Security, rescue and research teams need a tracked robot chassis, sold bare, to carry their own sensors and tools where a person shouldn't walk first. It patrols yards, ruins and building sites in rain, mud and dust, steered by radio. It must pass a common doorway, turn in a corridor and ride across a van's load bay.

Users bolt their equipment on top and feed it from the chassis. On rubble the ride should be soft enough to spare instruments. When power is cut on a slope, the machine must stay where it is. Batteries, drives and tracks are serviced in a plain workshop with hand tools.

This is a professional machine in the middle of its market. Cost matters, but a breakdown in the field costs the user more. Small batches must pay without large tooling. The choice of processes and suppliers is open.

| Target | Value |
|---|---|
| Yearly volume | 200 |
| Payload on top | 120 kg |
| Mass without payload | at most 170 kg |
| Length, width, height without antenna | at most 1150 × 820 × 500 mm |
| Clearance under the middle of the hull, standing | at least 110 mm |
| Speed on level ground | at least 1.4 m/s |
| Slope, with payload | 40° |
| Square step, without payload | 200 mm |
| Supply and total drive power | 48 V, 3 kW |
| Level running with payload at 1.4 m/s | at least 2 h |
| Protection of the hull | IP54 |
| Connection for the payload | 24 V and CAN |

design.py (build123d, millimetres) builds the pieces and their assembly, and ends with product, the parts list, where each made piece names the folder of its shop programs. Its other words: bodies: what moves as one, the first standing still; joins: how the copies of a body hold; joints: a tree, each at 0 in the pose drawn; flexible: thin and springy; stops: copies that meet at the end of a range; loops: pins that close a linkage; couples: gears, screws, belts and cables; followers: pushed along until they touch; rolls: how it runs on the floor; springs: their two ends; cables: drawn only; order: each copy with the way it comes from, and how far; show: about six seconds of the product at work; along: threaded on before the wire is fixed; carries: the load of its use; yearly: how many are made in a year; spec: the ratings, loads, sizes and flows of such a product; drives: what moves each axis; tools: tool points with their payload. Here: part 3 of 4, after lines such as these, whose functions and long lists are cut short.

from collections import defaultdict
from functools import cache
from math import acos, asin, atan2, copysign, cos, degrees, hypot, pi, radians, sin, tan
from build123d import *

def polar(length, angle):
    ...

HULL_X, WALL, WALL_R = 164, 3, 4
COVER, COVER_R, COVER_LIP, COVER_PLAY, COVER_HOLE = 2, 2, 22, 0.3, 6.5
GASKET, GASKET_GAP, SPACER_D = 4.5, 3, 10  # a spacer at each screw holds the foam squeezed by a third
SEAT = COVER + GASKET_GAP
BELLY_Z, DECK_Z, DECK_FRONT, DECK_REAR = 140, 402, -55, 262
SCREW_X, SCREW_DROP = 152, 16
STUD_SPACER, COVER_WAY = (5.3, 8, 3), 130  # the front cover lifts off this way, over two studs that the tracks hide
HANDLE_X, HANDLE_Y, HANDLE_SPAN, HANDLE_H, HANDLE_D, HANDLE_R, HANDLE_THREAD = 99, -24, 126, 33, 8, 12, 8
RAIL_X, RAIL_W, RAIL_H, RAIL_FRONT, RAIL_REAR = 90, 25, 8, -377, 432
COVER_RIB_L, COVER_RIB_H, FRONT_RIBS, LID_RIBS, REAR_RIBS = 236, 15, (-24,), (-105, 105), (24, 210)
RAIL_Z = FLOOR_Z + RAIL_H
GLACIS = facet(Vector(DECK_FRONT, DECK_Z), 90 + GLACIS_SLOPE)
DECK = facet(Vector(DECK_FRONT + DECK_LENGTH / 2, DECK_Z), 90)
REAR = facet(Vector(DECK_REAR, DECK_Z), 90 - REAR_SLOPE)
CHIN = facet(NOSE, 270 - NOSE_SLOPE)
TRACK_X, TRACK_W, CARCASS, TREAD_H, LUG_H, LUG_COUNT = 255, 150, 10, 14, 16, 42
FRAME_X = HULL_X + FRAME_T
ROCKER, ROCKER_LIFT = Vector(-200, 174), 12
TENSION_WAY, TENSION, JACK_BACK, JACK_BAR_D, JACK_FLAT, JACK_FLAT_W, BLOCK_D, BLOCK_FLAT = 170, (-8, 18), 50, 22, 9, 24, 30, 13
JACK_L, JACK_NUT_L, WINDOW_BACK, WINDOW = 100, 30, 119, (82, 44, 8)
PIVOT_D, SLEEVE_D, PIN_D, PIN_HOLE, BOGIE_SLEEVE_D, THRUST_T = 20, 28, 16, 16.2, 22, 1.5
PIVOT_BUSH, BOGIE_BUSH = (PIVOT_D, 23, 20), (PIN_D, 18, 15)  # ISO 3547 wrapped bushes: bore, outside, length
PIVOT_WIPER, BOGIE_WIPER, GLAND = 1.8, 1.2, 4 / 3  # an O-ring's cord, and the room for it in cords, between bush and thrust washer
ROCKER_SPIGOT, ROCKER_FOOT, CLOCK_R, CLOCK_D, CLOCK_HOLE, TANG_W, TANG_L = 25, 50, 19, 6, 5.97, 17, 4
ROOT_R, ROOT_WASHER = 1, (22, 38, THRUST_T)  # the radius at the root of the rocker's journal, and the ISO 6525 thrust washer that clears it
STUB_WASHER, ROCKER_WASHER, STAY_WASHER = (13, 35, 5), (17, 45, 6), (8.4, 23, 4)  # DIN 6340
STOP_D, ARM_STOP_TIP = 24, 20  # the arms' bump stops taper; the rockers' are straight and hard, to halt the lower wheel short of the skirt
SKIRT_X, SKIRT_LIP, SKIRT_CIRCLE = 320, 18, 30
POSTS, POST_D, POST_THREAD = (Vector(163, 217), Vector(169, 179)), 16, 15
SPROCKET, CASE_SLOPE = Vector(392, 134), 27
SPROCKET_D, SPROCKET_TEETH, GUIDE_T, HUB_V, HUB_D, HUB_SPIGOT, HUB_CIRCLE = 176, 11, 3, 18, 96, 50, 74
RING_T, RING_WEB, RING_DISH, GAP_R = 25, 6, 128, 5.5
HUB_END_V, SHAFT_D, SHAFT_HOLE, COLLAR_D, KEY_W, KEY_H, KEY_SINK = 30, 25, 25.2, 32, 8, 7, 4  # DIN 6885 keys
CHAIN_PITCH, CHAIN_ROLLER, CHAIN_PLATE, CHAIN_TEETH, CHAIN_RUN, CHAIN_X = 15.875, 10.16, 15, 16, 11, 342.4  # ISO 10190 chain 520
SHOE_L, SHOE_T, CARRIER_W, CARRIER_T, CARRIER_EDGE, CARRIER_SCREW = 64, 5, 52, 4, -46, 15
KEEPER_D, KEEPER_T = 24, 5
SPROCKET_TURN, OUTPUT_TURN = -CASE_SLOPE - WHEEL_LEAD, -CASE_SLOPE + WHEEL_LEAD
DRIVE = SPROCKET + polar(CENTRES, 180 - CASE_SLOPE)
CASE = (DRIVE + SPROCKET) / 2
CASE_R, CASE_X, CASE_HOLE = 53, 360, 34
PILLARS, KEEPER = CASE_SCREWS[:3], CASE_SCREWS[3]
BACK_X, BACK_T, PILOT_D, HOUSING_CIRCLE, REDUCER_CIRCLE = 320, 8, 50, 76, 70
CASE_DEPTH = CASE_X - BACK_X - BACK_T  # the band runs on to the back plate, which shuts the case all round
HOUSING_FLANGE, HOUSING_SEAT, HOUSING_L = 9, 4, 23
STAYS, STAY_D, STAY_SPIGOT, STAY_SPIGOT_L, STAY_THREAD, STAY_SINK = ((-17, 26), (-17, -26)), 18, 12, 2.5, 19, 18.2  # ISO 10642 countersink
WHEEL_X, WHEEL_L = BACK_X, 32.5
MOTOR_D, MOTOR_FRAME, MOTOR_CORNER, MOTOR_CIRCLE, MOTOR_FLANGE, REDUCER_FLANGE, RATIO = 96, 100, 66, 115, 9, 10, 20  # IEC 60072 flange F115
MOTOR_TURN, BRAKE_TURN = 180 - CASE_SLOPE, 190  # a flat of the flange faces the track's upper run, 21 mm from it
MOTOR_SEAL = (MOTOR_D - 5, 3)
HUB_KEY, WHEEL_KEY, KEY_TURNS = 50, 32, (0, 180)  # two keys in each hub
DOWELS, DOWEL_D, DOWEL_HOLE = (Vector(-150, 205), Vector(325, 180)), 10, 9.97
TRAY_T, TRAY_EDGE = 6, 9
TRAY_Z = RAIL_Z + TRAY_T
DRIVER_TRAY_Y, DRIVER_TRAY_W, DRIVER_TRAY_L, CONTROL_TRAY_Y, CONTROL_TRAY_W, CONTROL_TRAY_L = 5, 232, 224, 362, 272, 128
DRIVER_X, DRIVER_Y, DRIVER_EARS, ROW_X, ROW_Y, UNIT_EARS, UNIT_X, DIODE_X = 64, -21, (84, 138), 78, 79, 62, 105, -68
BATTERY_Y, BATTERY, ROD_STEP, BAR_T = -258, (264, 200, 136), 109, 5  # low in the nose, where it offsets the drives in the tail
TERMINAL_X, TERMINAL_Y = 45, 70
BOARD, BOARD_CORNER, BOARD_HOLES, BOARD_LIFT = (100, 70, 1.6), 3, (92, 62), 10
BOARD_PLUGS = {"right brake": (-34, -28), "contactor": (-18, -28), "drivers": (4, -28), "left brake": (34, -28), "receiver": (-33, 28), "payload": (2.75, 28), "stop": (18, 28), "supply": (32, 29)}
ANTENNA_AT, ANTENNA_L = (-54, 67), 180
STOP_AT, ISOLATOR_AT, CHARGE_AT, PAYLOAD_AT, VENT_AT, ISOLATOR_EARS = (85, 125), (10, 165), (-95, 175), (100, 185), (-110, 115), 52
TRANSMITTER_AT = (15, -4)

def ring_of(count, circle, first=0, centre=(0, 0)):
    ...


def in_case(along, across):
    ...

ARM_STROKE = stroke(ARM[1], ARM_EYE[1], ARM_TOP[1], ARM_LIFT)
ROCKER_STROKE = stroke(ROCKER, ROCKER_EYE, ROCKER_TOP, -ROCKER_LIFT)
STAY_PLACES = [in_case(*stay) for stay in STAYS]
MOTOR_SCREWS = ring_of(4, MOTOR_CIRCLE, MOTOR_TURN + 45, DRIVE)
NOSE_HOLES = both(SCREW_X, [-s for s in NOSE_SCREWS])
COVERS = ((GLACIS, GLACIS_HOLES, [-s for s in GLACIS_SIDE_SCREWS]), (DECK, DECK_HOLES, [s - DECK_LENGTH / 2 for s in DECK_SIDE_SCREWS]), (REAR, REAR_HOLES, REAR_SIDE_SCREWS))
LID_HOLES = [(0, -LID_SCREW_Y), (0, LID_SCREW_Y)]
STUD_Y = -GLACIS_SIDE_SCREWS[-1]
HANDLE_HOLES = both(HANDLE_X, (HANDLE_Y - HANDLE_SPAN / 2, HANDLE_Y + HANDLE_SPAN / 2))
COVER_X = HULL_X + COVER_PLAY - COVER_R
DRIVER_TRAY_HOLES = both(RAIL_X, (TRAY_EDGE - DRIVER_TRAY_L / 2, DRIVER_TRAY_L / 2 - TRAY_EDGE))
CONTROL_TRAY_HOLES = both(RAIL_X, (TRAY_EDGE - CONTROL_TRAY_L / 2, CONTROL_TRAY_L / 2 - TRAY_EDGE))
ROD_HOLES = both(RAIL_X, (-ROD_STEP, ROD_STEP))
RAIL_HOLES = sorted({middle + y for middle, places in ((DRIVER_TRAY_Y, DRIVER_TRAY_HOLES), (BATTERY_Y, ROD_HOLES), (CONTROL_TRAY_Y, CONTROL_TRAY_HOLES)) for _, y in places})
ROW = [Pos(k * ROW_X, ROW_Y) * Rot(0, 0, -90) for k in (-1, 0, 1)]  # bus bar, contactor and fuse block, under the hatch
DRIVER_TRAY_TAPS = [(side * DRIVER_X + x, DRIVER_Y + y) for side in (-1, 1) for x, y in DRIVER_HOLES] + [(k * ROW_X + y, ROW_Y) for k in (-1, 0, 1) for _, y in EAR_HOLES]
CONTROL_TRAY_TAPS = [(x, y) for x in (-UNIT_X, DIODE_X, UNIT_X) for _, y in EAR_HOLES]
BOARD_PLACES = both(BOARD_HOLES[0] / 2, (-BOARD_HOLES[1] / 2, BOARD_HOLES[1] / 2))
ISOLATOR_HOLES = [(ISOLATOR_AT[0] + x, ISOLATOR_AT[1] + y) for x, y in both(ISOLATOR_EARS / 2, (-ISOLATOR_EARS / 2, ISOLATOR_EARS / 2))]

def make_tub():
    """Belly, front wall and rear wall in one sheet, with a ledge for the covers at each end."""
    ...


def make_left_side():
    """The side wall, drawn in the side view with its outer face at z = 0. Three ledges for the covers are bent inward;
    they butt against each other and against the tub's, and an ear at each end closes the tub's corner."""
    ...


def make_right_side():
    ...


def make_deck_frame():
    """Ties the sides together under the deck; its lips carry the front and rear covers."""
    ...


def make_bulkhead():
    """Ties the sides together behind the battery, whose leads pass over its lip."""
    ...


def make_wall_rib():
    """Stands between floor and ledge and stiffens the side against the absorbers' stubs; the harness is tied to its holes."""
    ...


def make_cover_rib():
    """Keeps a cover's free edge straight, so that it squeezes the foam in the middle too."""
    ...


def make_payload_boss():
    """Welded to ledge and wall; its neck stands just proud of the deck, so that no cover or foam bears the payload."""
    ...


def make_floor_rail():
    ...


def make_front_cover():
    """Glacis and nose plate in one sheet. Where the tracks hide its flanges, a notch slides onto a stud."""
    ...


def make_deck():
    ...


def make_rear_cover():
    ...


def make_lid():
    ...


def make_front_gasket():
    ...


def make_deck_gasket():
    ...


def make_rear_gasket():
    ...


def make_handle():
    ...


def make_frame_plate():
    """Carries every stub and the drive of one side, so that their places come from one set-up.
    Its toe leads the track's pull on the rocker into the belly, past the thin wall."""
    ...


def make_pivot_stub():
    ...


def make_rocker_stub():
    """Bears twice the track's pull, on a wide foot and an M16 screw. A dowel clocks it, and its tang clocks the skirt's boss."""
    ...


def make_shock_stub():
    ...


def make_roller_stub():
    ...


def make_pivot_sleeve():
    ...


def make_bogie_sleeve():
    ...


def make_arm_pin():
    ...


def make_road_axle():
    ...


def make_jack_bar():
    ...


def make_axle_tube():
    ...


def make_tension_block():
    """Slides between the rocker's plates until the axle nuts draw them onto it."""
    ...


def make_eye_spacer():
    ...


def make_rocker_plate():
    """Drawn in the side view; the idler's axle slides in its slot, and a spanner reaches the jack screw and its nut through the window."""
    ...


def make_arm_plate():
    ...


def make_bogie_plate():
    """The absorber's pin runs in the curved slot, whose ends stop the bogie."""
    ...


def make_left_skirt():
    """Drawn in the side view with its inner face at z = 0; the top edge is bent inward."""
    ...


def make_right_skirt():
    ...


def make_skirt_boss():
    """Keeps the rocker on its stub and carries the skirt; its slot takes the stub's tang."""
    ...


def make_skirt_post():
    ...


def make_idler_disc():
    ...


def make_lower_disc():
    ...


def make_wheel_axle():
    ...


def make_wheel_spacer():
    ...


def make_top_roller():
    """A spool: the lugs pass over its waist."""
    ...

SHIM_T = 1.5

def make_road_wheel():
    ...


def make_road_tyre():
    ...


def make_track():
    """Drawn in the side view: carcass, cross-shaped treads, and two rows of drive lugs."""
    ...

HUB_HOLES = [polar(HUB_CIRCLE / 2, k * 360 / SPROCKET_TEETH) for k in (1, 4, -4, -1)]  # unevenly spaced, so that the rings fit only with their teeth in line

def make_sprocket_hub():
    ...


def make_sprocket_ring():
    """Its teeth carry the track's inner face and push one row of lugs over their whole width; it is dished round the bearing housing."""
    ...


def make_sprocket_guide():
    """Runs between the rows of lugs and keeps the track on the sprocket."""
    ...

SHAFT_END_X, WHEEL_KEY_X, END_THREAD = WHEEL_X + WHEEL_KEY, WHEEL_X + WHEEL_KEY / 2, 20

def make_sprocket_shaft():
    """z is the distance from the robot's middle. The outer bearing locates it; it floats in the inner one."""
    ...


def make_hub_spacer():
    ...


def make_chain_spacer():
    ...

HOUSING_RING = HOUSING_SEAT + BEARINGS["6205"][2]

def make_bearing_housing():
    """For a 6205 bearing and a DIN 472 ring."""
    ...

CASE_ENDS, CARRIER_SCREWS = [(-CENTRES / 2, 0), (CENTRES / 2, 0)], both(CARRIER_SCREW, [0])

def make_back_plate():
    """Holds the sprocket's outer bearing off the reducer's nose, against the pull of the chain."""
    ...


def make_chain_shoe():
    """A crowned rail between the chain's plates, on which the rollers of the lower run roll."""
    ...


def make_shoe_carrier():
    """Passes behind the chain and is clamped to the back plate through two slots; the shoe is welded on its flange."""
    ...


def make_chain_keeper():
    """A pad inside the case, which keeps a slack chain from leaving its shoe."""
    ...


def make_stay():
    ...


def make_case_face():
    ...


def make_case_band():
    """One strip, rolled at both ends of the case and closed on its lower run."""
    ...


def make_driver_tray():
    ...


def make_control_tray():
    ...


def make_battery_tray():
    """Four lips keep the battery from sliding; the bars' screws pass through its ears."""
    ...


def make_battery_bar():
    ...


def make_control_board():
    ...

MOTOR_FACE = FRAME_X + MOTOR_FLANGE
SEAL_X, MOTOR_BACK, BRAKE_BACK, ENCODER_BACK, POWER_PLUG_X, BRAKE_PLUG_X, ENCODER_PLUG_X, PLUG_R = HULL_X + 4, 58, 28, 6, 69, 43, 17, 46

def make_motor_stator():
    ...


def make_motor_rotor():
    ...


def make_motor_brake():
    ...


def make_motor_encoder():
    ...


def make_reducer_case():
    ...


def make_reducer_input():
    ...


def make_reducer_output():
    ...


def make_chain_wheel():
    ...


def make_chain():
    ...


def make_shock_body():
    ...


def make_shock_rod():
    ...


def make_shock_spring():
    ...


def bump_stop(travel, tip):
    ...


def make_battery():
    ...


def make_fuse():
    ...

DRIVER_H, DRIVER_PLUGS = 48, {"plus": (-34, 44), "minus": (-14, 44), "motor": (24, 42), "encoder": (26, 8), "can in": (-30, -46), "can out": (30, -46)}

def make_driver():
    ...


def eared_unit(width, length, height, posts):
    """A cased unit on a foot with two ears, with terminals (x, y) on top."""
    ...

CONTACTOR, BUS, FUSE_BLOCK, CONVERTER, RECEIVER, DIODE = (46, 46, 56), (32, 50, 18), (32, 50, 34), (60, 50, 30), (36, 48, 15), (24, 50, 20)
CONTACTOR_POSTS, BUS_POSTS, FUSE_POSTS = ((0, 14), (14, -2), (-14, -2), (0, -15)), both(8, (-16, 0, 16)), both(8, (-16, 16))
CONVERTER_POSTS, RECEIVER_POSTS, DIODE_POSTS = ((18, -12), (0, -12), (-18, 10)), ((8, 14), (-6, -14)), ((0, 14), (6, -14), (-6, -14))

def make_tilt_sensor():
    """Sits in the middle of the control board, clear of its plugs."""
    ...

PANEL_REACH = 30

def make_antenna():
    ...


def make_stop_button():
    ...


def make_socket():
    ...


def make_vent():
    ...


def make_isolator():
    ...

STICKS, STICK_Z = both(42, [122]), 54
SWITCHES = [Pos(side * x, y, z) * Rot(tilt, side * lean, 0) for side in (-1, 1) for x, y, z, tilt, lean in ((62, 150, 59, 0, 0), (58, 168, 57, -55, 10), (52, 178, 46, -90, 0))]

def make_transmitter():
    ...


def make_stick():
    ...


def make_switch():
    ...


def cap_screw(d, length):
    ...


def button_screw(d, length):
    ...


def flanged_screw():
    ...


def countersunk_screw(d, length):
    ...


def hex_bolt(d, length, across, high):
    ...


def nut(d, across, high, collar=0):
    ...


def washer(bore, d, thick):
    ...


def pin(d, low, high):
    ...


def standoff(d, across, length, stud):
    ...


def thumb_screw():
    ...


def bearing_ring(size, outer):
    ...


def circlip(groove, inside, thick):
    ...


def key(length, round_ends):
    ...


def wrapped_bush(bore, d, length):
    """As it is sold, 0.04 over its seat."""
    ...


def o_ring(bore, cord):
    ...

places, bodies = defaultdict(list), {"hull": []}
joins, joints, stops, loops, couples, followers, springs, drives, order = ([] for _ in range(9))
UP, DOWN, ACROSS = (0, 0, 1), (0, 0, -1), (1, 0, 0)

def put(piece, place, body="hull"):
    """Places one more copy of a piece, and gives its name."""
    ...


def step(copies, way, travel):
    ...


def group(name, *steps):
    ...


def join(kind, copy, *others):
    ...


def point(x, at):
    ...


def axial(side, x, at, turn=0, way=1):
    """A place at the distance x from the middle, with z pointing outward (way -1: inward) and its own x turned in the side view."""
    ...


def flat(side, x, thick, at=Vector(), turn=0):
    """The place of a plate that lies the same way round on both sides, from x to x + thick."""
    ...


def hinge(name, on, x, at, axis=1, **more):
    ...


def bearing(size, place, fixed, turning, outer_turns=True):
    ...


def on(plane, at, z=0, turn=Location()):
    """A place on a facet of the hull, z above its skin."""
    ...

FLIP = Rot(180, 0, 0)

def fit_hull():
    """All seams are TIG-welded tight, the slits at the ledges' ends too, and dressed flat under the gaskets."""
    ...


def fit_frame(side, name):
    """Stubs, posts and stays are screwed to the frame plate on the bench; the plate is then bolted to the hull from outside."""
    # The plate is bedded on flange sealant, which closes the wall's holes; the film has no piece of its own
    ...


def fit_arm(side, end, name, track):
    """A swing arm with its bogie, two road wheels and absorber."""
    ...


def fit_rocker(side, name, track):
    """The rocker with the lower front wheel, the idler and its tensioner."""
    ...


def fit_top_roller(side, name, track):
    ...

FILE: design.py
def fit_drive(side, name):
    """Motor, reducer, chain and sprocket."""
    out, inward, rotor, output, drive = (side, 0, 0), (-side, 0, 0), f"{name} rotor", f"{name} reducer", f"{name} sprocket"
    hinge(drive, "hull", side * TRACK_X, SPROCKET)
    hinge(output, "hull", side * BACK_X, DRIVE)
    hinge(rotor, "hull", side * HULL_X, DRIVE)
    unit, shaft_place = axial(side, 0, DRIVE, MOTOR_TURN), axial(side, 0, DRIVE, OUTPUT_TURN)
    motor = [put("Motor stator", unit), put("Motor rotor", unit, rotor), put("Motor brake", axial(side, 0, DRIVE, BRAKE_TURN)), put("Motor encoder", unit)]
    reducer = [put("Reducer case", unit), put("Reducer input", unit, rotor), put("Reducer output", shaft_place, output)]
    sealed = group(f"{name} motor", {"put": motor}, step(put("Motor seal", axial(side, SEAL_X, DRIVE)), inward, 170))
    order.extend([step(sealed, out, 340), step(reducer, out, 170), step([put("Motor screw", axial(side, MOTOR_FACE + REDUCER_FLANGE, at)) for at in MOTOR_SCREWS], out, 170)])

    def housing(x, way, turn):
        spot = lambda z: axial(side, x + way * z, SPROCKET, turn, way)
        case, pair, ring, along = put("Bearing housing", spot(0)), bearing("6205", spot(HOUSING_SEAT), "hull", drive, False), put("Housing circlip", spot(HOUSING_RING)), (side * way, 0, 0)
        screws = [put("Housing screw", axial(side, x + way * HOUSING_FLANGE, at, way=way)) for at in ring_of(4, HOUSING_CIRCLE, 45 + turn, SPROCKET)]
        return [step(group(case, {"put": [case]}, step(pair, along, 30), step(ring, along, 15)), along, 30), step(screws, along, 30)]

    order.extend(housing(FRAME_X, 1, 0))
    spot = lambda x, way=1, turn=0: axial(side, x, SPROCKET, SPROCKET_TURN + turn, way)
    shaft, hub = put("Sprocket shaft", spot(0), drive), put("Sprocket hub", spot(TRACK_X), drive)
    steps, rings = [{"put": [hub]}], []
    for way in (1, -1):
        x, along = TRACK_X + way * HUB_V, (side * way, 0, 0)
        rings.append(put("Sprocket ring", spot(x + way * GUIDE_T, way), drive))
        screws = [put("Ring screw", spot(x + way * (GUIDE_T + RING_WEB), way) * Pos(at), drive) for at in HUB_HOLES]
        steps += [step(put("Sprocket guide", spot(x, way), drive), along, 20), step(rings[-1], along, 20), step(screws, along, 40)]
    wheel, keys = group(f"{drive} wheel", *steps), [step(put("Hub key", spot(TRACK_X, 1, turn), drive), point(0, polar(1, SPROCKET_TURN + turn)), 15) for turn in KEY_TURNS]
    order.append(step(group(drive, {"put": [shaft]}, *keys, step(wheel, out, 140), step(put("Hub spacer", spot(TRACK_X + HUB_END_V), drive), out, 80)), out, 180))
    back = put("Back plate", axial(side, BACK_X, CASE, -CASE_SLOPE))
    order.append(step(group(f"{name} back plate", {"put": [back]}, *housing(BACK_X, -1, -CASE_SLOPE)), out, 60))
    face = BACK_X + BACK_T
    order.append(step(put("Chain spacer", spot(BACK_X - HOUSING_SEAT), drive), out, 40))
    sunk = face - (STAY_SINK - 2.24 * 8) / 2
    order.append(step([put("Back screw", axial(side, sunk, at)) for at in STAY_PLACES] + [put("Reducer screw", axial(side, face, at)) for at in ring_of(4, REDUCER_CIRCLE, MOTOR_TURN + 45, DRIVE)], out, 30))
    upright = lambda x: axial(side, x, CASE, 90 - 90 * side - CASE_SLOPE)
    carrier, shoe = put("Shoe carrier", upright(face)), put("Chain shoe", upright(CHAIN_X - SHOE_T / 2))
    join("weld", carrier, shoe)
    order.append(step(group(f"{name} tensioner", {"put": [carrier]}, step(shoe, out, 20)), out, 40))
    for piece, x in (("Washer M8", face + CARRIER_T), ("Axle screw", face + CARRIER_T + 1.6)):
        order.append(step([put(piece, axial(side, x, in_case(*at))) for at in CARRIER_SCREWS], out, 30))
    ends = ((DRIVE, OUTPUT_TURN, output), (SPROCKET, SPROCKET_TURN, drive))
    order.append(step([put("Wheel key", axial(side, WHEEL_KEY_X, at, turn + k), body) for at, turn, body in ends for k in KEY_TURNS], out, 40))
    wheels = [put("Chain wheel", axial(side, WHEEL_X, at, turn), body) for at, turn, body in ends]
    chain = put("Chain", axial(1, side * CHAIN_X, CASE, -CASE_SLOPE))
    order.extend([step(wheels, out, 40), step([put("End washer", axial(side, WHEEL_X + WHEEL_L, at), body) for at, _, body in ends], out, 20),
                  step([put("End screw", axial(side, WHEEL_X + WHEEL_L + 2.5, at), body) for at, _, body in ends], out, 30), {"put": [chain], "in_place": "opened"}])
    # The chain is closed with its joining link; the shoe is then pushed up to the lower run and clamped.
    couples.append({"follows": output, "drive": drive, "between": wheels, "belt": chain})
    couples.append({"follows": rotor, "drive": output, "ratio": RATIO, "between": reducer[1:], "unit": True})
    drives.append({"joint": drive, "by": motor[:2], "rated": 82, "peak": 165, "speed": 990, "brake": True})
    sprockets[name] = rings


def fit_skirt(side, name):
    out = (side, 0, 0)
    order.append(step(put(f"{name.title()} skirt", Plane.YZ.offset(side * SKIRT_X).location), out, 60))
    order.append(step([put("Guard screw", axial(side, SKIRT_X + COVER, at)) for at in ring_of(4, SKIRT_CIRCLE, 0, ROCKER)] + [put("Plate screw", axial(side, SKIRT_X + COVER, at)) for at in POSTS], out, 30))


def fit_chain_case(side, name):
    out = (side, 0, 0)
    order.append(step([put("Case pillar", axial(side, BACK_X + BACK_T, in_case(*at))) for at in PILLARS], out, 40))
    face, band = put("Case face", flat(side, CASE_X - COVER, COVER, CASE, -CASE_SLOPE)), put("Case band", flat(side, CASE_X - CASE_DEPTH, CASE_DEPTH - COVER, CASE, -CASE_SLOPE))
    join("weld", face, band)  # TIG, ground flush
    keeper, screw = put("Chain keeper", axial(side, CASE_X - COVER - KEEPER_T, in_case(*KEEPER))), put("Keeper screw", axial(side, CASE_X, in_case(*KEEPER)))
    order.append(step(group(f"{name} chain case", {"put": [band]}, step(face, out, 20), step(keeper, (-side, 0, 0), 40), step(screw, out, 20)), out, 40))
    order.append(step([put("Guard screw", axial(side, CASE_X, in_case(*at))) for at in PILLARS], out, 20))


DRIVER_TRAY, CONTROL_TRAY, PACK = Pos(0, DRIVER_TRAY_Y, TRAY_Z), Pos(0, CONTROL_TRAY_Y, TRAY_Z), Pos(0, BATTERY_Y, RAIL_Z + COVER)


def fit_electrics():
    """The driver tray goes in through the hatch, the control tray through the tail, and the battery straight down through the nose."""
    tray = put("Driver tray", DRIVER_TRAY * Pos(0, 0, -TRAY_T))
    units = [put("Motor driver", DRIVER_TRAY * Pos(side * DRIVER_X, DRIVER_Y)) for side in (1, -1)] + [put(piece, DRIVER_TRAY * place) for piece, place in zip(("Minus bus bar", "Contactor", "Fuse block"), ROW)]
    unit = group("driver tray", {"put": [tray]}, step(units, UP, 20), step([put("Unit screw", DRIVER_TRAY * Pos(x, y, 4)) for x, y in DRIVER_TRAY_TAPS], UP, 70))
    order.append({"put": [unit], "path": [(0, 0, 120), (0, DECK.origin.Y - DRIVER_TRAY_Y, 0), (0, 0, 150)]})
    order.append(step([put("Plate screw", DRIVER_TRAY * Pos(x, y)) for x, y in DRIVER_TRAY_HOLES], UP, 260))
    tray = put("Control tray", CONTROL_TRAY * Pos(0, 0, -TRAY_T))
    units = [put(piece, CONTROL_TRAY * Pos(x, 0)) for piece, x in (("Converter", UNIT_X), ("Receiver", -UNIT_X), ("Charge diode", DIODE_X))] + [put("Board standoff", CONTROL_TRAY * Pos(x, y)) for x, y in BOARD_PLACES]
    board, sensor = put("Control board", CONTROL_TRAY * Pos(0, 0, BOARD_LIFT)), put("Tilt sensor", CONTROL_TRAY * Pos(0, 0, BOARD_LIFT + BOARD[2]))
    join("glue", sensor, board)  # its contacts are soldered too
    unit = group("control tray", {"put": [tray]}, step(units, UP, 20), step([put("Unit screw", CONTROL_TRAY * Pos(x, y, 4)) for x, y in CONTROL_TRAY_TAPS], UP, 50),
                 step(group("control board", {"put": [board]}, step(sensor, UP, 20)), UP, 40), step([put("Board screw", CONTROL_TRAY * Pos(x, y, BOARD_LIFT + BOARD[2])) for x, y in BOARD_PLACES], UP, 30))
    order.extend([step(unit, UP, 280), step([put("Plate screw", CONTROL_TRAY * Pos(x, y)) for x, y in CONTROL_TRAY_HOLES], UP, 260)])
    order.extend([step(put("Battery tray", PACK * Pos(0, 0, -COVER)), UP, 260), step(put("Battery", PACK), UP, 260)])
    order.append(step([put("Battery bar", PACK * Pos(side * RAIL_X, 0, BATTERY[2])) for side in (1, -1)], UP, 120))
    order.append(step([put("Battery screw", PACK * Pos(x, y, BATTERY[2] + BAR_T)) for x, y in ROD_HOLES], UP, 260))
    order.append(step(put("Fuse", PACK * Pos(TERMINAL_X, TERMINAL_Y, BATTERY[2] + 6)), UP, 80))


def ribbed(piece, plane, ys):
    """A cover with its ribs stitch-welded on: the cover's copy, and the steps."""
    sheet, ribs = put(piece, plane.location), [put("Cover rib", on(plane, (0, y), -COVER, Rot(-90, 0, 0))) for y in ys]
    join("weld", sheet, *ribs)
    return sheet, [{"put": [sheet]}, step(ribs, -plane.z_dir, 20)]


def fit_covers():
    for piece, (plane, tops, _) in zip(("Front gasket", "Deck gasket", "Rear gasket"), COVERS):
        copy = put(piece, on(plane, (0, 0), -SEAT))
        join("glue", copy, "Left side-1", "Right side-1", "Deck frame-1", *["Tub-1"] * (plane is not DECK))
        order.extend([step(copy, plane.z_dir, 40), step([put("Gasket spacer", on(plane, at, -SEAT)) for at in tops + LID_HOLES * (plane is DECK)], plane.z_dir, 20)])
    order.append(step(group("front cover", *ribbed("Front cover", GLACIS, FRONT_RIBS)[1]), point(0, polar(1, COVER_WAY)), 300))
    order.append(step(put("Deck", DECK.location), UP, 40))
    panel = (("Antenna", "Antenna nut", ANTENNA_AT), ("Stop button", "Stop button nut", STOP_AT), ("Charge socket", "Socket nut", CHARGE_AT), ("Payload socket", "Socket nut", PAYLOAD_AT), ("Vent", "Vent nut", VENT_AT))
    unit = group("rear cover", *ribbed("Rear cover", REAR, REAR_RIBS)[1], step([put(piece, on(REAR, at)) for piece, _, at in panel] + [put("Isolator", on(REAR, ISOLATOR_AT))], REAR.z_dir, 60),
                 step([put(piece, on(REAR, at, -COVER, FLIP)) for _, piece, at in panel], -REAR.z_dir, 40), step([put("Unit screw", on(REAR, at, 4)) for at in ISOLATOR_HOLES], REAR.z_dir, 30),
                 step([put("Isolator nut", on(REAR, at, -COVER, FLIP)) for at in ISOLATOR_HOLES], -REAR.z_dir, 50))
    order.append(step(unit, REAR.z_dir, 80))
    for plane, tops, _ in COVERS:
        order.append(step([put("Cover screw", on(plane, at)) for at in tops], plane.z_dir, 20))
    order.append(step([put("Guard screw", on(CHIN, at)) for at in NOSE_HOLES], CHIN.z_dir, 20))
    for side in (1, -1):
        order.append(step([put("Cover screw", on(plane, (side * (COVER_X + COVER_R + COVER), y), -SCREW_DROP, Rot(0, side * 90, 0))) for plane, _, ys in COVERS for y in ys if y != STUD_Y], (side, 0, 0), 14))
    lid, steps = ribbed("Lid", DECK, LID_RIBS)
    unit = group("lid", *steps, step([put("Handle", on(DECK, (side * HANDLE_X, HANDLE_Y), 0, Rot(0, 0, 90))) for side in (1, -1)], UP, 20),
                 step([put("Handle seal", on(DECK, at, -COVER, FLIP)) for at in HANDLE_HOLES], DOWN, 20), step([put("Handle screw", on(DECK, at, -COVER - 1, FLIP)) for at in HANDLE_HOLES], DOWN, 20))
    order.extend([step(unit, UP, 40), step([put("Lid screw", on(DECK, at)) for at in LID_HOLES], UP, 20)])
    return lid


def lay_transmitter(lid):
    place = Pos(*TRANSMITTER_AT, DECK_Z)
    parts = [put("Transmitter", place)]
    parts += [put("Transmitter stick", place * Pos(x, y, STICK_Z)) for x, y in STICKS] + [put("Transmitter switch", place * switch) for switch in SWITCHES]
    join("rests", parts[0], lid)
    order.append(step(parts, UP, 60))


SIDES = ((1, "left", "Track-1"), (-1, "right", "Track-2"))
free_wheels, sprockets, after_track = [], {}, defaultdict(list)
fit_hull()
for side, name, track in SIDES:
    fit_frame(side, name)
for side, name, track in SIDES:
    for end, which in ((-1, "front"), (1, "rear")):
        fit_arm(side, end, f"{name} {which}", track)
    fit_rocker(side, name, track)
    fit_top_roller(side, name, track)
    fit_drive(side, name)
for side, name, track in SIDES:
    # The track is endless: with the idler backed off it is worked on from the side, over the sprocket first and then the inner discs
    order.append({"put": [put("Track", axial(1, side * TRACK_X, Vector()))], "in_place": "wound"})
    order.extend(after_track[side])
    fit_chain_case(side, name)
    fit_skirt(side, name)
fit_electrics()
lay_transmitter(fit_covers())
couples.extend({"follows": body, "drive": f"{name} sprocket", "between": [wheel, sprockets[name]["inner" in body]], "belt": track} for body, wheel, name, track in free_wheels)


# ---------------------------------------------------------------- harness

def lead(d, colour, *corners):
    """A cable from terminal to terminal over these corners, each bent at a little over three diameters."""
    points = [Vector(p) for p in corners]
    ways = [(b - a).normalized() for a, b in zip(points, points[1:])]
    through = [(points[0], ways[0])]
    for p, before, after in zip(points[1:], ways, ways[1:]):
        back = 3.3 * d * tan(radians(before.get_angle(after) / 2))
        through += [(p - before * back, before), (p + after * back, after)]
    return {"d": d, "finish": f"{colour} plastic", "through": [["hull", p, way] for p, way in through + [(points[-1], ways[-1])]]}

def riser(place, at, top, z):
    """A terminal that faces up, and the corner over it at the height z."""
    foot = (place * Pos(*at, top)).position
    return foot, Vector(foot.X, foot.Y, z)


def at_driver(side, plug, z):
    return riser(DRIVER_TRAY * Pos(side * DRIVER_X, DRIVER_Y), DRIVER_PLUGS[plug], DRIVER_H, z)


def at_contactor(k, z):
    return riser(DRIVER_TRAY * ROW[1], CONTACTOR_POSTS[k], CONTACTOR[2] + 8, z)


def at_bus(k, z):
    return riser(DRIVER_TRAY * ROW[0], BUS_POSTS[k], BUS[2] + 8, z)


def at_fuses(k, z):
    return riser(DRIVER_TRAY * ROW[2], FUSE_POSTS[k], FUSE_BLOCK[2] + 8, z)


def at_diode(k, z):
    return riser(CONTROL_TRAY * Pos(DIODE_X, 0), DIODE_POSTS[k], DIODE[2] + 8, z)


def at_converter(k, z):
    return riser(CONTROL_TRAY * Pos(UNIT_X, 0), CONVERTER_POSTS[k], CONVERTER[2] + 8, z)


def at_receiver(k, z):
    return riser(CONTROL_TRAY * Pos(-UNIT_X, 0), RECEIVER_POSTS[k], RECEIVER[2] + 8, z)


def at_board(plug, z):
    return riser(CONTROL_TRAY, BOARD_PLUGS[plug], BOARD_LIFT + BOARD[2], z)


def at_panel(at, depth, run, aside=0):
    return [REAR.from_local_coords((at[0] + aside, at[1], -k)) for k in (depth, depth + run)]


def at_motor(x, radius, run, turn=MOTOR_TURN):
    return [point(x, DRIVE + polar(k, turn)) for k in (radius, radius + run)]


# The leads along the sides are tied to the wall ribs, and the rear cover's leads let it lift 100 mm; ties and ring lugs aren't drawn
PACK_Z, TERMINALS_Y, WAY_X = RAIL_Z + COVER + BATTERY[2], BATTERY_Y + TERMINAL_Y, 132
cables = [
    lead(8, "red", (TERMINAL_X, TERMINALS_Y + 23, PACK_Z + 20), (TERMINAL_X, -120, PACK_Z + 20), (WAY_X, -40, PACK_Z + 20), (WAY_X, 190, PACK_Z + 20), (24, 270, 309), *at_panel(ISOLATOR_AT, 42, 60, 14)[::-1]),
    lead(8, "red", *at_panel(ISOLATOR_AT, 42, 60, -14), (-4, 270, 290), (-4, 215, 290), (110, 160, 296), *at_fuses(1, 296)[::-1]),
    lead(8, "red", *at_fuses(3, 250), *at_contactor(0, 250)[::-1]),
    lead(8, "black", (-TERMINAL_X, TERMINALS_Y + 4, PACK_Z + 14), (-TERMINAL_X, -120, PACK_Z + 14), (-WAY_X, -40, PACK_Z + 14), (-WAY_X, 30, PACK_Z + 14), *at_bus(3, PACK_Z + 14)[::-1]),
    lead(6, "red", *at_contactor(1, 245), *at_driver(1, "plus", 245)[::-1]),
    lead(6, "red", *at_contactor(2, 256), *at_driver(-1, "plus", 256)[::-1]),
    lead(6, "black", *at_bus(5, 228), (10, 52, 228), *at_driver(1, "minus", 228)[::-1]),
    lead(6, "black", *at_bus(4, 228), *at_driver(-1, "minus", 228)[::-1]),
    lead(3, "red", *at_fuses(0, 212), (137, 125, 212), (137, 150, 277), (130, 290, 277), *at_converter(0, 225)[::-1]),
    lead(3, "black", *at_bus(2, 196), (-40, 135, 196), (128, 140, 196), (128, 160, 270), (115, 290, 270), *at_converter(1, 225)[::-1]),
    lead(4, "grey", *at_converter(2, 215), *at_board("supply", 215)[::-1]),
    lead(4, "yellow", *at_panel(STOP_AT, PANEL_REACH, 25), (62, 345, 240), (62, 432, 232), (18, 432, 225), *at_board("stop", 225)[::-1]),
    lead(4, "grey", *at_board("contactor", 205), (-60, 300, 284), (-WAY_X + 10, 180, 284), (-WAY_X + 10, 125, 236), *at_contactor(3, 236)[::-1]),
    lead(5, "purple", *at_board("drivers", 196), (-80, 312, 205), (-120, 305, 291), (-WAY_X - 3, 150, 291), (-WAY_X - 3, -30, 270), *at_driver(-1, "can in", 250)[::-1]),
    lead(5, "purple", *at_driver(-1, "can out", 235), *at_driver(1, "can in", 235)[::-1]),
    lead(5, "purple", *at_panel(PAYLOAD_AT, PANEL_REACH, 28), (92, 415, 205), (BOARD_PLUGS["payload"][0], 442, 205), *at_board("payload", 238)[::-1]),
    lead(3, "grey", *at_receiver(0, 196), (-85, 402, 196), *at_board("receiver", 196)[::-1]),
    lead(2.5, "black", *at_receiver(1, 240), (-125, 410, 235), (-68, 405, 250), *at_panel(ANTENNA_AT, PANEL_REACH - 10, 20)[::-1]),
    lead(6, "black", *at_panel(CHARGE_AT, PANEL_REACH, 36), (-25, 360, 240), (-25, 428, 222), (DIODE_X, 428, 216), *at_diode(0, 216)[::-1]),
    lead(3.5, "red", *at_diode(1, 225), (-90, 295, 272), (-110, 160, 272), (-110, 150, 207), (34, 125, 207), (38, 76, 222), *at_fuses(2, 222)[::-1]),
    lead(3.5, "black", *at_diode(2, 218), (-100, 295, 270), (-137, 160, 270), (-137, 140, 200), *at_bus(1, 200)[::-1]),
]
for side, name, _ in SIDES:
    cables.append(lead(11, "orange", *at_motor(side * POWER_PLUG_X, PLUG_R, 70), *at_driver(side, "motor", 274)[::-1]))
    cables.append(lead(5, "grey", *at_motor(side * ENCODER_PLUG_X, PLUG_R - 8, 110), (side * 20, 60, 290), *at_driver(side, "encoder", 290)[::-1]))
    cables.append(lead(4, "grey", *at_motor(side * (BRAKE_PLUG_X - 4), -PLUG_R, -32, BRAKE_TURN), *at_board(f"{name} brake", 210)[::-1]))


def copies(piece, shape):
    return [place * shape for place in places[piece]]


if __name__ == "__main__":
    assembly = Compound(children=[
        *copies("Tub", make_tub()),  # Tub
        *copies("Left side", make_left_side()),  # Left side
        *copies("Right side", make_right_side()),  # Right side
        *copies("Deck frame", make_deck_frame()),  # Deck frame
        *copies("Bulkhead", make_bulkhead()),  # Bulkhead
        *copies("Floor rail", make_floor_rail()),  # Floor rail
        *copies("Wall rib", make_wall_rib()),  # Wall rib
        *copies("Cover rib", make_cover_rib()),  # Cover rib
        *copies("Payload boss", make_payload_boss()),  # Payload boss
        *copies("Front cover", make_front_cover()),  # Front cover
        *copies("Deck", make_deck()),  # Deck
        *copies("Rear cover", make_rear_cover()),  # Rear cover
        *copies("Lid", make_lid()),  # Lid
        *copies("Front gasket", make_front_gasket()),  # Front gasket
        *copies("Deck gasket", make_deck_gasket()),  # Deck gasket
        *copies("Rear gasket", make_rear_gasket()),  # Rear gasket
        *copies("Handle", make_handle()),  # Handle
        *copies("Frame plate", make_frame_plate()),  # Frame plate
        *copies("Pivot stub", make_pivot_stub()),  # Pivot stub
        *copies("Rocker stub", make_rocker_stub()),  # Rocker stub
        *copies("Shock stub", make_shock_stub()),  # Shock stub
        *copies("Roller stub", make_roller_stub()),  # Roller stub
        *copies("Pivot sleeve", make_pivot_sleeve()),  # Pivot sleeve
        *copies("Bogie sleeve", make_bogie_sleeve()),  # Bogie sleeve
        *copies("Arm pin", make_arm_pin()),  # Arm pin
        *copies("Road axle", make_road_axle()),  # Road axle
        *copies("Jack bar", make_jack_bar()),  # Jack bar
        *copies("Axle tube", make_axle_tube()),  # Axle tube
        *copies("Tension block", make_tension_block()),  # Tension block
        *copies("Eye spacer", make_eye_spacer()),  # Eye spacer
        *copies("Rocker plate", make_rocker_plate()),  # Rocker plate
        *copies("Arm plate", make_arm_plate()),  # Arm plate
        *copies("Bogie plate", make_bogie_plate()),  # Bogie plate
        *copies("Left skirt", make_left_skirt()),  # Left skirt
        *copies("Right skirt", make_right_skirt()),  # Right skirt
        *copies("Skirt boss", make_skirt_boss()),  # Skirt boss
        *copies("Skirt post", make_skirt_post()),  # Skirt post
        *copies("Idler disc", make_idler_disc()),  # Idler disc
        *copies("Lower disc", make_lower_disc()),  # Lower disc
        *copies("Wheel axle", make_wheel_axle()),  # Wheel axle
        *copies("Wheel spacer", make_wheel_spacer()),  # Wheel spacer
        *copies("Top roller", make_top_roller()),  # Top roller
        *copies("Road wheel", make_road_wheel()),  # Road wheel
        *copies("Road tyre", make_road_tyre()),  # Road tyre
        *copies("Sprocket hub", make_sprocket_hub()),  # Sprocket hub
        *copies("Sprocket ring", make_sprocket_ring()),  # Sprocket ring
        *copies("Sprocket guide", make_sprocket_guide()),  # Sprocket guide
        *copies("Sprocket shaft", make_sprocket_shaft()),  # Sprocket shaft
        *copies("Hub spacer", make_hub_spacer()),  # Hub spacer
        *copies("Chain spacer", make_chain_spacer()),  # Chain spacer
        *copies("Bearing housing", make_bearing_housing()),  # Bearing housing
        *copies("Back plate", make_back_plate()),  # Back plate
        *copies("Shoe carrier", make_shoe_carrier()),  # Shoe carrier
        *copies("Chain shoe", make_chain_shoe()),  # Chain shoe
        *copies("Chain keeper", make_chain_keeper()),  # Chain keeper
        *copies("Stay", make_stay()),  # Stay
        *copies("Case face", make_case_face()),  # Case face
        *copies("Case band", make_case_band()),  # Case band
        *copies("Driver tray", make_driver_tray()),  # Driver tray
        *copies("Control tray", make_control_tray()),  # Control tray
        *copies("Battery tray", make_battery_tray()),  # Battery tray
        *copies("Battery bar", make_battery_bar()),  # Battery bar
        *copies("Control board", make_control_board()),  # Control board
        *copies("Track", make_track()),  # Track
        *copies("Motor stator", make_motor_stator()),  # Motor stator
        *copies("Motor rotor", make_motor_rotor()),  # Motor rotor
        *copies("Motor brake", make_motor_brake()),  # Motor brake
        *copies("Motor encoder", make_motor_encoder()),  # Motor encoder
        *copies("Reducer case", make_reducer_case()),  # Reducer case
        *copies("Reducer input", make_reducer_input()),  # Reducer input
        *copies("Reducer output", make_reducer_output()),  # Reducer output
        *copies("Motor seal", o_ring(*MOTOR_SEAL)),  # Motor seal
        *copies("Chain wheel", make_chain_wheel()),  # Chain wheel
        *copies("Chain", make_chain()),  # Chain
        *copies("Shock body", make_shock_body()),  # Shock body
        *copies("Shock rod", make_shock_rod()),  # Shock rod
        *copies("Shock spring", make_shock_spring()),  # Shock spring
        *copies("Arm bump stop", bump_stop(ARM_STROKE, ARM_STOP_TIP)),  # Arm bump stop
        *copies("Rocker bump stop", bump_stop(ROCKER_STROKE, STOP_D)),  # Rocker bump stop
        *copies("Battery", make_battery()),  # Battery
        *copies("Fuse", make_fuse()),  # Fuse
        *copies("Motor driver", make_driver()),  # Motor driver
        *copies("Contactor", eared_unit(*CONTACTOR, CONTACTOR_POSTS)),  # Contactor
        *copies("Minus bus bar", eared_unit(*BUS, BUS_POSTS)),  # Minus bus bar
        *copies("Fuse block", eared_unit(*FUSE_BLOCK, FUSE_POSTS)),  # Fuse block
        *copies("Charge diode", eared_unit(*DIODE, DIODE_POSTS)),  # Charge diode
        *copies("Converter", eared_unit(*CONVERTER, CONVERTER_POSTS)),  # Converter
        *copies("Receiver", eared_unit(*RECEIVER, RECEIVER_POSTS)),  # Receiver
        *copies("Tilt sensor", make_tilt_sensor()),  # Tilt sensor
        *copies("Antenna", make_antenna()),  # Antenna
        *copies("Antenna nut", nut(6.35, 9, 2.5)),  # Antenna nut
        *copies("Stop button", make_stop_button()),  # Stop button
        *copies("Stop button nut", nut(22, 27, 4)),  # Stop button nut
        *copies("Charge socket", make_socket()),  # Charge socket
        *copies("Payload socket", make_socket()),  # Payload socket
        *copies("Socket nut", nut(20, 24, 3)),  # Socket nut
        *copies("Vent", make_vent()),  # Vent
        *copies("Vent nut", nut(12, 17, 4)),  # Vent nut
        *copies("Isolator", make_isolator()),  # Isolator
        *copies("Transmitter", make_transmitter()),  # Transmitter
        *copies("Transmitter stick", make_stick()),  # Transmitter stick
        *copies("Transmitter switch", make_switch()),  # Transmitter switch
        *copies("Bearing 3202 inner ring", bearing_ring("3202", False)),  # Bearing 3202 inner ring
        *copies("Bearing 3202 outer ring", bearing_ring("3202", True)),  # Bearing 3202 outer ring
        *copies("Bearing 6002 inner ring", bearing_ring("6002", False)),  # Bearing 6002 inner ring
        *copies("Bearing 6002 outer ring", bearing_ring("6002", True)),  # Bearing 6002 outer ring
        *copies("Bearing 6202 inner ring", bearing_ring("6202", False)),  # Bearing 6202 inner ring
        *copies("Bearing 6202 outer ring", bearing_ring("6202", True)),  # Bearing 6202 outer ring
        *copies("Bearing 6004 inner ring", bearing_ring("6004", False)),  # Bearing 6004 inner ring
        *copies("Bearing 6004 outer ring", bearing_ring("6004", True)),  # Bearing 6004 outer ring
        *copies("Bearing 6205 inner ring", bearing_ring("6205", False)),  # Bearing 6205 inner ring
        *copies("Bearing 6205 outer ring", bearing_ring("6205", True)),  # Bearing 6205 outer ring
        *copies("Disc circlip", circlip(37, 30.5, 1.5)),  # Disc circlip
        *copies("Housing circlip", circlip(55, 45, 2)),  # Housing circlip
        *copies("Pivot bush", wrapped_bush(*PIVOT_BUSH)),  # Pivot bush
        *copies("Bogie bush", wrapped_bush(*BOGIE_BUSH)),  # Bogie bush
        *copies("Pivot wiper", o_ring(PIVOT_D, PIVOT_WIPER)),  # Pivot wiper
        *copies("Bogie wiper", o_ring(PIN_D, BOGIE_WIPER)),  # Bogie wiper
        *copies("Thrust washer", washer(20.2, 36, THRUST_T)),  # Thrust washer
        *copies("Rocker thrust washer", washer(*ROOT_WASHER)),  # Rocker thrust washer
        *copies("Bogie washer", washer(PIN_HOLE, 30, THRUST_T)),  # Bogie washer
        *copies("Shim", washer(15.1, 21, SHIM_T)),  # Shim
        *copies("Stub washer", washer(*STUB_WASHER)),  # Stub washer
        *copies("Rocker washer", washer(*ROCKER_WASHER)),  # Rocker washer
        *copies("Stay washer", washer(*STAY_WASHER)),  # Stay washer
        *copies("End washer", washer(10.5, 30, 2.5)),  # End washer
        *copies("Eye washer", washer(8.4, 24, 2)),  # Eye washer
        *copies("Washer M12", washer(13, 24, 2.5)),  # Washer M12
        *copies("Washer M10", washer(10.5, 20, 2)),  # Washer M10
        *copies("Washer M8", washer(8.4, 16, 1.6)),  # Washer M8
        *copies("Hub key", key(HUB_KEY, True)),  # Hub key
        *copies("Wheel key", key(WHEEL_KEY, False)),  # Wheel key
        *copies("Dowel", pin(DOWEL_D, 0, 12)),  # Dowel
        *copies("Stub dowel", pin(CLOCK_D, 0, 12)),  # Stub dowel
        *copies("Wheel nut", nut(12, 18, 10.8, 3.6)),  # Wheel nut
        *copies("Jack screw", hex_bolt(10, JACK_L, 16, 6.4)),  # Jack screw
        *copies("Jack nut", nut(10, 17, JACK_NUT_L)),  # Jack nut
        *copies("Case pillar", standoff(5, 8, CASE_X - COVER - BACK_X - BACK_T, 7)),  # Case pillar
        *copies("Board standoff", standoff(3, 5.5, BOARD_LIFT, 5)),  # Board standoff
        *copies("Lid screw", thumb_screw()),  # Lid screw
        *copies("Rocker screw", cap_screw(16, 35)),  # Rocker screw
        *copies("Stub screw", cap_screw(12, 30)),  # Stub screw
        *copies("Frame screw", cap_screw(10, 30)),  # Frame screw
        *copies("Motor screw", cap_screw(8, 30)),  # Motor screw
        *copies("Stay screw", cap_screw(8, 30)),  # Stay screw
        *copies("Ring screw", cap_screw(8, 25)),  # Ring screw
        *copies("Back screw", countersunk_screw(8, 20)),  # Back screw
        *copies("Battery screw", cap_screw(6, 150)),  # Battery screw
        *copies("Post screw", cap_screw(6, 25)),  # Post screw
        *copies("Housing screw", cap_screw(6, 16)),  # Housing screw
        *copies("Plate screw", cap_screw(6, 12)),  # Plate screw
        *copies("Guard screw", cap_screw(5, 10)),  # Guard screw
        *copies("Keeper screw", cap_screw(5, 6)),  # Keeper screw
        *copies("Unit screw", cap_screw(4, 10)),  # Unit screw
        *copies("End screw", button_screw(10, 20)),  # End screw
        *copies("Pin screw", flanged_screw()),  # Pin screw
        *copies("Axle screw", button_screw(8, 16)),  # Axle screw
        *copies("Reducer screw", button_screw(6, 20)),  # Reducer screw
        *copies("Cover screw", button_screw(5, 14)),  # Cover screw
        *copies("Cover nut", nut(5, 8, 4.7)),  # Cover nut
        *copies("Frame nut", nut(10, 16, 8.4)),  # Frame nut
        *copies("Isolator nut", nut(4, 7, 3.2)),  # Isolator nut
        *copies("Handle seal", washer(4.1, 7.2, 1)),  # Handle seal
        *copies("Gasket spacer", washer(5.3, SPACER_D, GASKET_GAP)),  # Gasket spacer
        *copies("Stud spacer", washer(*STUD_SPACER)),  # Stud spacer
        *copies("Handle screw", button_screw(4, 8)),  # Handle screw
        *copies("Board screw", button_screw(3, 6)),  # Board screw
    ])

STAINLESS, S355, ALLOY, TURNING = "stainless steel 304", "structural steel S355", "alloy steel 42CrMo4", "free-cutting steel 11SMnPb30"
ALUMINIUM, RED, BLACK, ZINC, NICKEL = "aluminium 6061-T6", "#f0453a paint", "black anodised", "zinc steel", "nickel"
MOTOR = "brushless servo motor 48 V 1500 W, 4.5 N m at 3300 rpm, 100 frame, with 24 V spring brake 8 N m, Hall sensors and encoder"
REDUCER = "planetary reducer 20:1, two helical stages, 90 mm, 150 N m rated, 270 N m peak, taper roller output bearings for 5 kN radial, two keyways, sealed"
SHOCK = "coil-over shock absorber, 150 between bushed eyes of 16, spring 79 N/mm with 6 mm preload; bump stop of rubber for an arm, of solid polyurethane 90 Shore A for a rocker"
RADIO = "two-stick radio transmitter 2.4 GHz"


def made(piece, material, finish, **more):
    return {piece: {"folder": piece.lower().replace(" ", "_"), "material": material, "finish": finish, **more}}


def sides(**moves):
    """The same move on the left and on the right."""
    return {f"{name} {joint.replace('_', ' ')}": to for joint, to in moves.items() for _, name, _ in SIDES}


def thread(male, d, pitch, start, length):
    return {"male": male, "d": d, "pitch": pitch, "from": list(start), "to": [start[0], start[1], start[2] + length]}


product = {
    "name": "Tracked robot chassis",
    "yearly": 200,
    "pieces": {
        **made("Tub", STAINLESS, RED),
        **made("Left side", STAINLESS, RED),
        **made("Right side", STAINLESS, RED),
        **made("Deck frame", STAINLESS, RED),
        **made("Bulkhead", STAINLESS, RED),
        **made("Floor rail", STAINLESS, RED, threads=[thread(False, 6, 1, (0, y, 0), RAIL_H) for y in RAIL_HOLES]),
        **made("Wall rib", STAINLESS, RED),
        **made("Cover rib", STAINLESS, RED),
        **made("Payload boss", STAINLESS, RED),
        **made("Front cover", STAINLESS, RED),
        **made("Deck", STAINLESS, RED),
        **made("Rear cover", STAINLESS, RED),
        **made("Lid", STAINLESS, RED),
        **made("Front gasket", "foam", "black rubber"),
        **made("Deck gasket", "foam", "black rubber"),
        **made("Rear gasket", "foam", "black rubber"),
        **made("Handle", STAINLESS, "stainless steel"),
        **made("Frame plate", ALUMINIUM, RED),
        **made("Pivot stub", ALLOY, NICKEL),
        **made("Rocker stub", ALLOY, NICKEL),
        **made("Shock stub", ALLOY, NICKEL),
        **made("Roller stub", ALLOY, ZINC),
        **made("Pivot sleeve", TURNING, ZINC),
        **made("Bogie sleeve", TURNING, ZINC),
        **made("Arm pin", ALLOY, NICKEL),
        **made("Road axle", TURNING, ZINC),
        **made("Jack bar", TURNING, ZINC, threads=[{"male": False, "d": 10, "pitch": 1.5, "from": [JACK_FLAT, 0, 0], "to": [-JACK_FLAT, 0, 0]}]),
        **made("Axle tube", TURNING, ZINC),
        **made("Tension block", TURNING, ZINC),
        **made("Eye spacer", "acetal (POM)", "black plastic"),
        **made("Rocker plate", S355, RED),
        **made("Arm plate", S355, RED),
        **made("Bogie plate", S355, RED),
        **made("Left skirt", STAINLESS, RED),
        **made("Right skirt", STAINLESS, RED),
        **made("Skirt boss", TURNING, ZINC),
        **made("Skirt post", ALUMINIUM, BLACK),
        **made("Idler disc", ALUMINIUM, BLACK),
        **made("Lower disc", ALUMINIUM, BLACK),
        **made("Wheel axle", ALLOY, ZINC),
        **made("Wheel spacer", TURNING, ZINC),
        **made("Top roller", ALUMINIUM, BLACK),
        **made("Road wheel", ALUMINIUM, "aluminium"),
        **made("Road tyre", "rubber NR", "black rubber"),
        **made("Sprocket hub", ALUMINIUM, BLACK),
        **made("Sprocket ring", ALUMINIUM, BLACK),
        **made("Sprocket guide", ALUMINIUM, BLACK),
        **made("Sprocket shaft", ALLOY, "blackened steel"),
        **made("Hub spacer", TURNING, ZINC),
        **made("Chain spacer", TURNING, ZINC),
        **made("Bearing housing", ALUMINIUM, BLACK),
        **made("Back plate", S355, "black paint"),
        **made("Shoe carrier", S355, ZINC),
        **made("Chain shoe", "case-hardening steel 16MnCr5", ZINC),
        **made("Chain keeper", STAINLESS, "stainless steel"),
        **made("Stay", TURNING, ZINC),
        **made("Case face", STAINLESS, RED),
        **made("Case band", STAINLESS, RED),
        **made("Driver tray", "aluminium 5052-H32", "aluminium"),
        **made("Control tray", "aluminium 5052-H32", "aluminium"),
        **made("Battery tray", STAINLESS, "stainless steel"),
        **made("Battery bar", STAINLESS, "stainless steel"),
        **made("Control board", "FR4", "green plastic"),
        "Track": {"bought": "rubber track with aramid cords, 150 wide, 42 lugs at 52.6", "finish": "#303032 rubber", "material": "rubber", "grams": 6500},
        # The motor is ordered with a round body that carries the O-ring's groove; the insides of motor and reducer are only sketched
        "Motor stator": {"bought": MOTOR, "finish": "black paint", "grams": 3900},
        "Motor rotor": {"bought": MOTOR, "finish": "steel", "grams": 1900},
        "Motor brake": {"bought": MOTOR, "finish": "zinc steel", "grams": 900},
        "Motor encoder": {"bought": MOTOR, "finish": "black plastic", "grams": 150},
        "Reducer case": {"bought": REDUCER, "finish": "black paint", "grams": 3000, "threads": [thread(False, 6, 1, (p.X, p.Y, BACK_X), -14) for p in ring_of(4, REDUCER_CIRCLE, 45)]},
        "Reducer input": {"bought": REDUCER, "finish": "steel", "grams": 400},
        "Reducer output": {"bought": REDUCER, "finish": "steel", "grams": 1000, "threads": [thread(False, 10, 1.5, (0, 0, SHAFT_END_X), -END_THREAD)]},
        "Motor seal": {"bought": "ORING 91x3"},
        "Chain wheel": {"bought": "chain sprocket for 520 chain, 16 teeth, hardened, bore 25 with two keyways, hub turned to 48 x 32.5", "finish": "blackened steel", "material": "steel", "grams": 430},
        "Chain": {"bought": "sealed X-ring roller chain 520, 38 links, 36 kN", "finish": "blackened steel", "material": "steel", "grams": 600},
        "Shock body": {"bought": SHOCK, "finish": "aluminium", "grams": 170},
        "Shock rod": {"bought": SHOCK, "finish": "chrome", "grams": 140},
        "Shock spring": {"bought": SHOCK, "finish": "black paint", "grams": 290},
        "Arm bump stop": {"bought": SHOCK, "finish": "black rubber", "material": "rubber", "grams": 3},
        "Rocker bump stop": {"bought": SHOCK, "finish": "black rubber", "material": "rubber", "grams": 6},
        "Battery": {"bought": "lithium battery 48 V 35 Ah with protection board and thermistor, 100 A", "finish": "#2a4f9e plastic", "grams": 14000, "threads": [thread(True, 8, 1.25, (TERMINAL_X, TERMINAL_Y, BATTERY[2] + 6), 16)]},
        "Fuse": {"bought": "terminal fuse 100 A 58 V with cap nut", "finish": "red plastic", "grams": 60, "threads": [thread(False, 8, 1.25, (0, 0, 0), 17)]},
        "Motor driver": {"bought": "brushless motor driver 48 V, 40 A, 80 A peak, CAN, Hall and encoder inputs", "finish": "black anodised", "grams": 850},
        "Contactor": {"bought": "contactor 48 V 150 A with precharge, coil 24 V 0.2 A", "finish": "grey plastic", "grams": 350},
        "Minus bus bar": {"bought": "bus bar 150 A, six studs", "finish": "black plastic", "grams": 110},
        "Fuse block": {"bought": "covered fuse block 58 V, 150 A through two studs, with blade fuses of 5 A and 15 A", "finish": "black plastic", "grams": 90},
        "Charge diode": {"bought": "ideal diode module 80 V 20 A, two poles", "finish": "black anodised", "grams": 50},
        "Converter": {"bought": "DC-DC converter 48 V to 24 V 3 A with input fuse", "finish": "aluminium", "grams": 200},
        "Receiver": {"bought": "radio receiver 2.4 GHz, 5 V, SBUS", "finish": "black plastic", "grams": 20},
        "Tilt sensor": {"bought": "tilt sensor module for circuit boards, three axes, 3.3 V", "finish": "black plastic", "grams": 2},
        # Each part of the rear panel comes with its own panel seal, which isn't drawn
        "Antenna": {"bought": "whip antenna 2.4 GHz on SMA bulkhead", "finish": "black plastic", "grams": 25, "threads": [thread(True, 6.35, 0.7, (0, 0, 0), -14)]},
        "Antenna nut": {"bought": "SMA nut 1/4-36", "finish": "brass", "grams": 1, "threads": [thread(False, 6.35, 0.7, (0, 0, 0), 2.5)]},
        "Stop button": {"bought": "emergency stop button 22 mm, latching, 24 V 5 A, IP65", "finish": "red plastic", "grams": 50, "threads": [thread(True, 22, 1, (0, 0, 0), -14)]},
        "Stop button nut": {"bought": "panel nut M22x1", "finish": "zinc steel", "grams": 7, "threads": [thread(False, 22, 1, (0, 0, 0), 4)]},
        "Charge socket": {"bought": "charge socket 20 mm, 2 poles, 58 V 15 A, with cap", "finish": "chrome", "grams": 40, "threads": [thread(True, 20, 1, (0, 0, 0), -14)]},
        "Payload socket": {"bought": "payload socket 20 mm, 4 poles, 24 V and CAN, with cap", "finish": "chrome", "grams": 40, "threads": [thread(True, 20, 1, (0, 0, 0), -14)]},
        "Socket nut": {"bought": "panel nut M20x1", "finish": "chrome", "grams": 4, "threads": [thread(False, 20, 1, (0, 0, 0), 3)]},
        "Vent": {"bought": "membrane vent M12x1.5, IP67", "finish": "black plastic", "grams": 3, "threads": [thread(True, 12, 1.5, (0, 0, 0), -14)]},
        "Vent nut": {"bought": "panel nut M12x1.5", "finish": "black plastic", "grams": 1, "threads": [thread(False, 12, 1.5, (0, 0, 0), 4)]},
        "Isolator": {"bought": "battery isolator switch 48 V 200 A, IP66", "finish": "black plastic", "grams": 180},
        "Transmitter": {"bought": RADIO, "finish": "#33353a plastic", "grams": 750},
        "Transmitter stick": {"bought": RADIO, "finish": "aluminium", "grams": 6},
        "Transmitter switch": {"bought": RADIO, "finish": "chrome", "grams": 2},
        # All ball bearings are sealed (2RS) and have C3 play, which outlasts their tight seats; the shop's names don't say so
        "Bearing 3202 inner ring": {"bought": "double-row ball bearing 3202-2RS, 15 x 35 x 15.9", "finish": "steel", "material": "bearing steel 100Cr6", "grams": 22},
        "Bearing 3202 outer ring": {"bought": "double-row ball bearing 3202-2RS, 15 x 35 x 15.9", "finish": "steel", "material": "bearing steel 100Cr6", "grams": 44},
        "Bearing 6002 inner ring": {"bought": "BEARING 6002"},
        "Bearing 6002 outer ring": {"bought": "BEARING 6002"},
        "Bearing 6202 inner ring": {"bought": "BEARING 6202"},
        "Bearing 6202 outer ring": {"bought": "BEARING 6202"},
        "Bearing 6004 inner ring": {"bought": "BEARING 6004"},
        "Bearing 6004 outer ring": {"bought": "BEARING 6004"},
        "Bearing 6205 inner ring": {"bought": "BEARING 6205"},
        "Bearing 6205 outer ring": {"bought": "BEARING 6205"},
        "Disc circlip": {"bought": "circlip DIN 472 35 x 1.5", "finish": "blackened steel", "material": "spring steel", "grams": 4, "flexible": True},
        "Housing circlip": {"bought": "circlip DIN 472 52 x 2", "finish": "blackened steel", "material": "spring steel", "grams": 9, "flexible": True},
        "Pivot bush": {"bought": "wrapped plain bush ISO 3547 20 x 23 x 20, PTFE on bronze", "finish": "bronze", "grams": 15},
        "Bogie bush": {"bought": "wrapped plain bush ISO 3547 16 x 18 x 15, PTFE on bronze", "finish": "bronze", "grams": 6},
        "Pivot wiper": {"bought": "ORING 20x1.8"},
        "Bogie wiper": {"bought": "ORING 16x1.2"},
        "Thrust washer": {"bought": "thrust washer 20 x 36 x 1.5, PTFE on bronze", "finish": "bronze", "grams": 8},
        "Rocker thrust washer": {"bought": "thrust washer 22 x 38 x 1.5, PTFE on bronze", "finish": "bronze", "grams": 8},
        "Bogie washer": {"bought": "thrust washer 16 x 30 x 1.5, PTFE on bronze", "finish": "bronze", "grams": 6},
        "Shim": {"bought": "support washer DIN 988 15 x 21 x 1.5", "finish": "steel", "grams": 2},
        "Stub washer": {"bought": "heavy washer DIN 6340 M12", "finish": "zinc steel", "grams": 33},
        "Rocker washer": {"bought": "heavy washer DIN 6340 M16", "finish": "zinc steel", "grams": 64},
        "Stay washer": {"bought": "heavy washer DIN 6340 M8", "finish": "zinc steel", "grams": 11},
        "End washer": {"bought": "large washer ISO 7093 M10", "finish": "blackened steel", "grams": 12},
        "Eye washer": {"bought": "large washer ISO 7093 M8", "finish": "blackened steel", "grams": 6},
        "Washer M12": {"bought": "ISO7089 M12", "finish": "stainless steel"},
        "Washer M10": {"bought": "ISO7089 M10"},
        "Washer M8": {"bought": "ISO7089 M8"},
        "Hub key": {"bought": "parallel key DIN 6885 A 8 x 7 x 50", "finish": "steel", "grams": 21},
        "Wheel key": {"bought": "parallel key DIN 6885 B 8 x 7 x 32", "finish": "steel", "grams": 14},
        "Dowel": {"bought": "ISO2338 10x12"},
        "Stub dowel": {"bought": "ISO2338 6x12"},
        "Wheel nut": {"bought": "ISO7040 M12", "finish": "stainless steel"},
        "Jack screw": {"bought": "ISO4017 M10x100", "finish": "zinc steel"},
        "Jack nut": {"bought": "long hexagon nut DIN 6334 M10 x 30", "finish": "zinc steel", "grams": 42, "threads": [thread(False, 10, 1.5, (0, 0, 0), JACK_NUT_L)]},
        "Case pillar": {"bought": "hexagon spacer M5 x 30, male and female", "finish": "zinc steel", "grams": 12, "threads": [thread(True, 5, 0.8, (0, 0, 0), -7), thread(False, 5, 0.8, (0, 0, CASE_DEPTH - COVER), -11)]},
        "Board standoff": {"bought": "hexagon spacer M3 x 10, male and female", "finish": "zinc steel", "grams": 2, "threads": [thread(True, 3, 0.5, (0, 0, 0), -5), thread(False, 3, 0.5, (0, 0, BOARD_LIFT), -6.6)]},
        "Lid screw": {"bought": "knurled thumb screw M5 x 16 with nylon locking patch", "finish": "stainless steel", "grams": 8, "threads": [thread(True, 5, 0.8, (0, 0, 0), -16)]},
        # The screws of running gear and drive, but for the jack screws, are set with medium thread lock, which also seals the hull's threads.
        "Rocker screw": {"bought": "ISO4762 M16x35", "finish": "zinc steel"},
        "Stub screw": {"bought": "ISO4762 M12x30", "finish": "zinc steel"},
        "Frame screw": {"bought": "ISO4762 M10x30", "finish": "zinc steel"},
        "Motor screw": {"bought": "ISO4762 M8x30", "finish": "zinc steel"},
        "Stay screw": {"bought": "ISO4762 M8x30", "finish": "zinc steel"},
        "Ring screw": {"bought": "ISO4762 M8x25", "finish": "blackened steel"},
        "Back screw": {"bought": "ISO10642 M8x20", "finish": "zinc steel"},
        "Battery screw": {"bought": "ISO4762 M6x150", "finish": "zinc steel"},
        "Post screw": {"bought": "ISO4762 M6x25", "finish": "zinc steel"},
        "Housing screw": {"bought": "ISO4762 M6x16", "finish": "zinc steel"},
        "Plate screw": {"bought": "ISO4762 M6x12", "finish": "stainless steel"},
        "Guard screw": {"bought": "ISO4762 M5x10", "finish": "stainless steel"},
        "Keeper screw": {"bought": "ISO4762 M5x6", "finish": "stainless steel"},
        "Unit screw": {"bought": "ISO4762 M4x10", "finish": "stainless steel"},
        "End screw": {"bought": "ISO7380 M10x20", "finish": "blackened steel"},
        "Pin screw": {"bought": "flanged button head screw ISO 7380-2 M6 x 16, 10.9", "finish": "blackened steel", "material": "steel", "grams": 5, "threads": [thread(True, 6, 1, (0, 0, 0), -16)]},
        "Axle screw": {"bought": "ISO7380 M8x16", "finish": "blackened steel"},
        "Reducer screw": {"bought": "ISO7380 M6x20", "finish": "zinc steel"},
        "Cover screw": {"bought": "ISO7380 M5x14", "finish": "stainless steel"},
        "Cover nut": {"bought": "ISO4032 M5", "finish": "stainless steel", "material": STAINLESS},
        "Frame nut": {"bought": "ISO4032 M10", "finish": "stainless steel", "material": STAINLESS},
        "Isolator nut": {"bought": "ISO4032 M4", "finish": "stainless steel"},
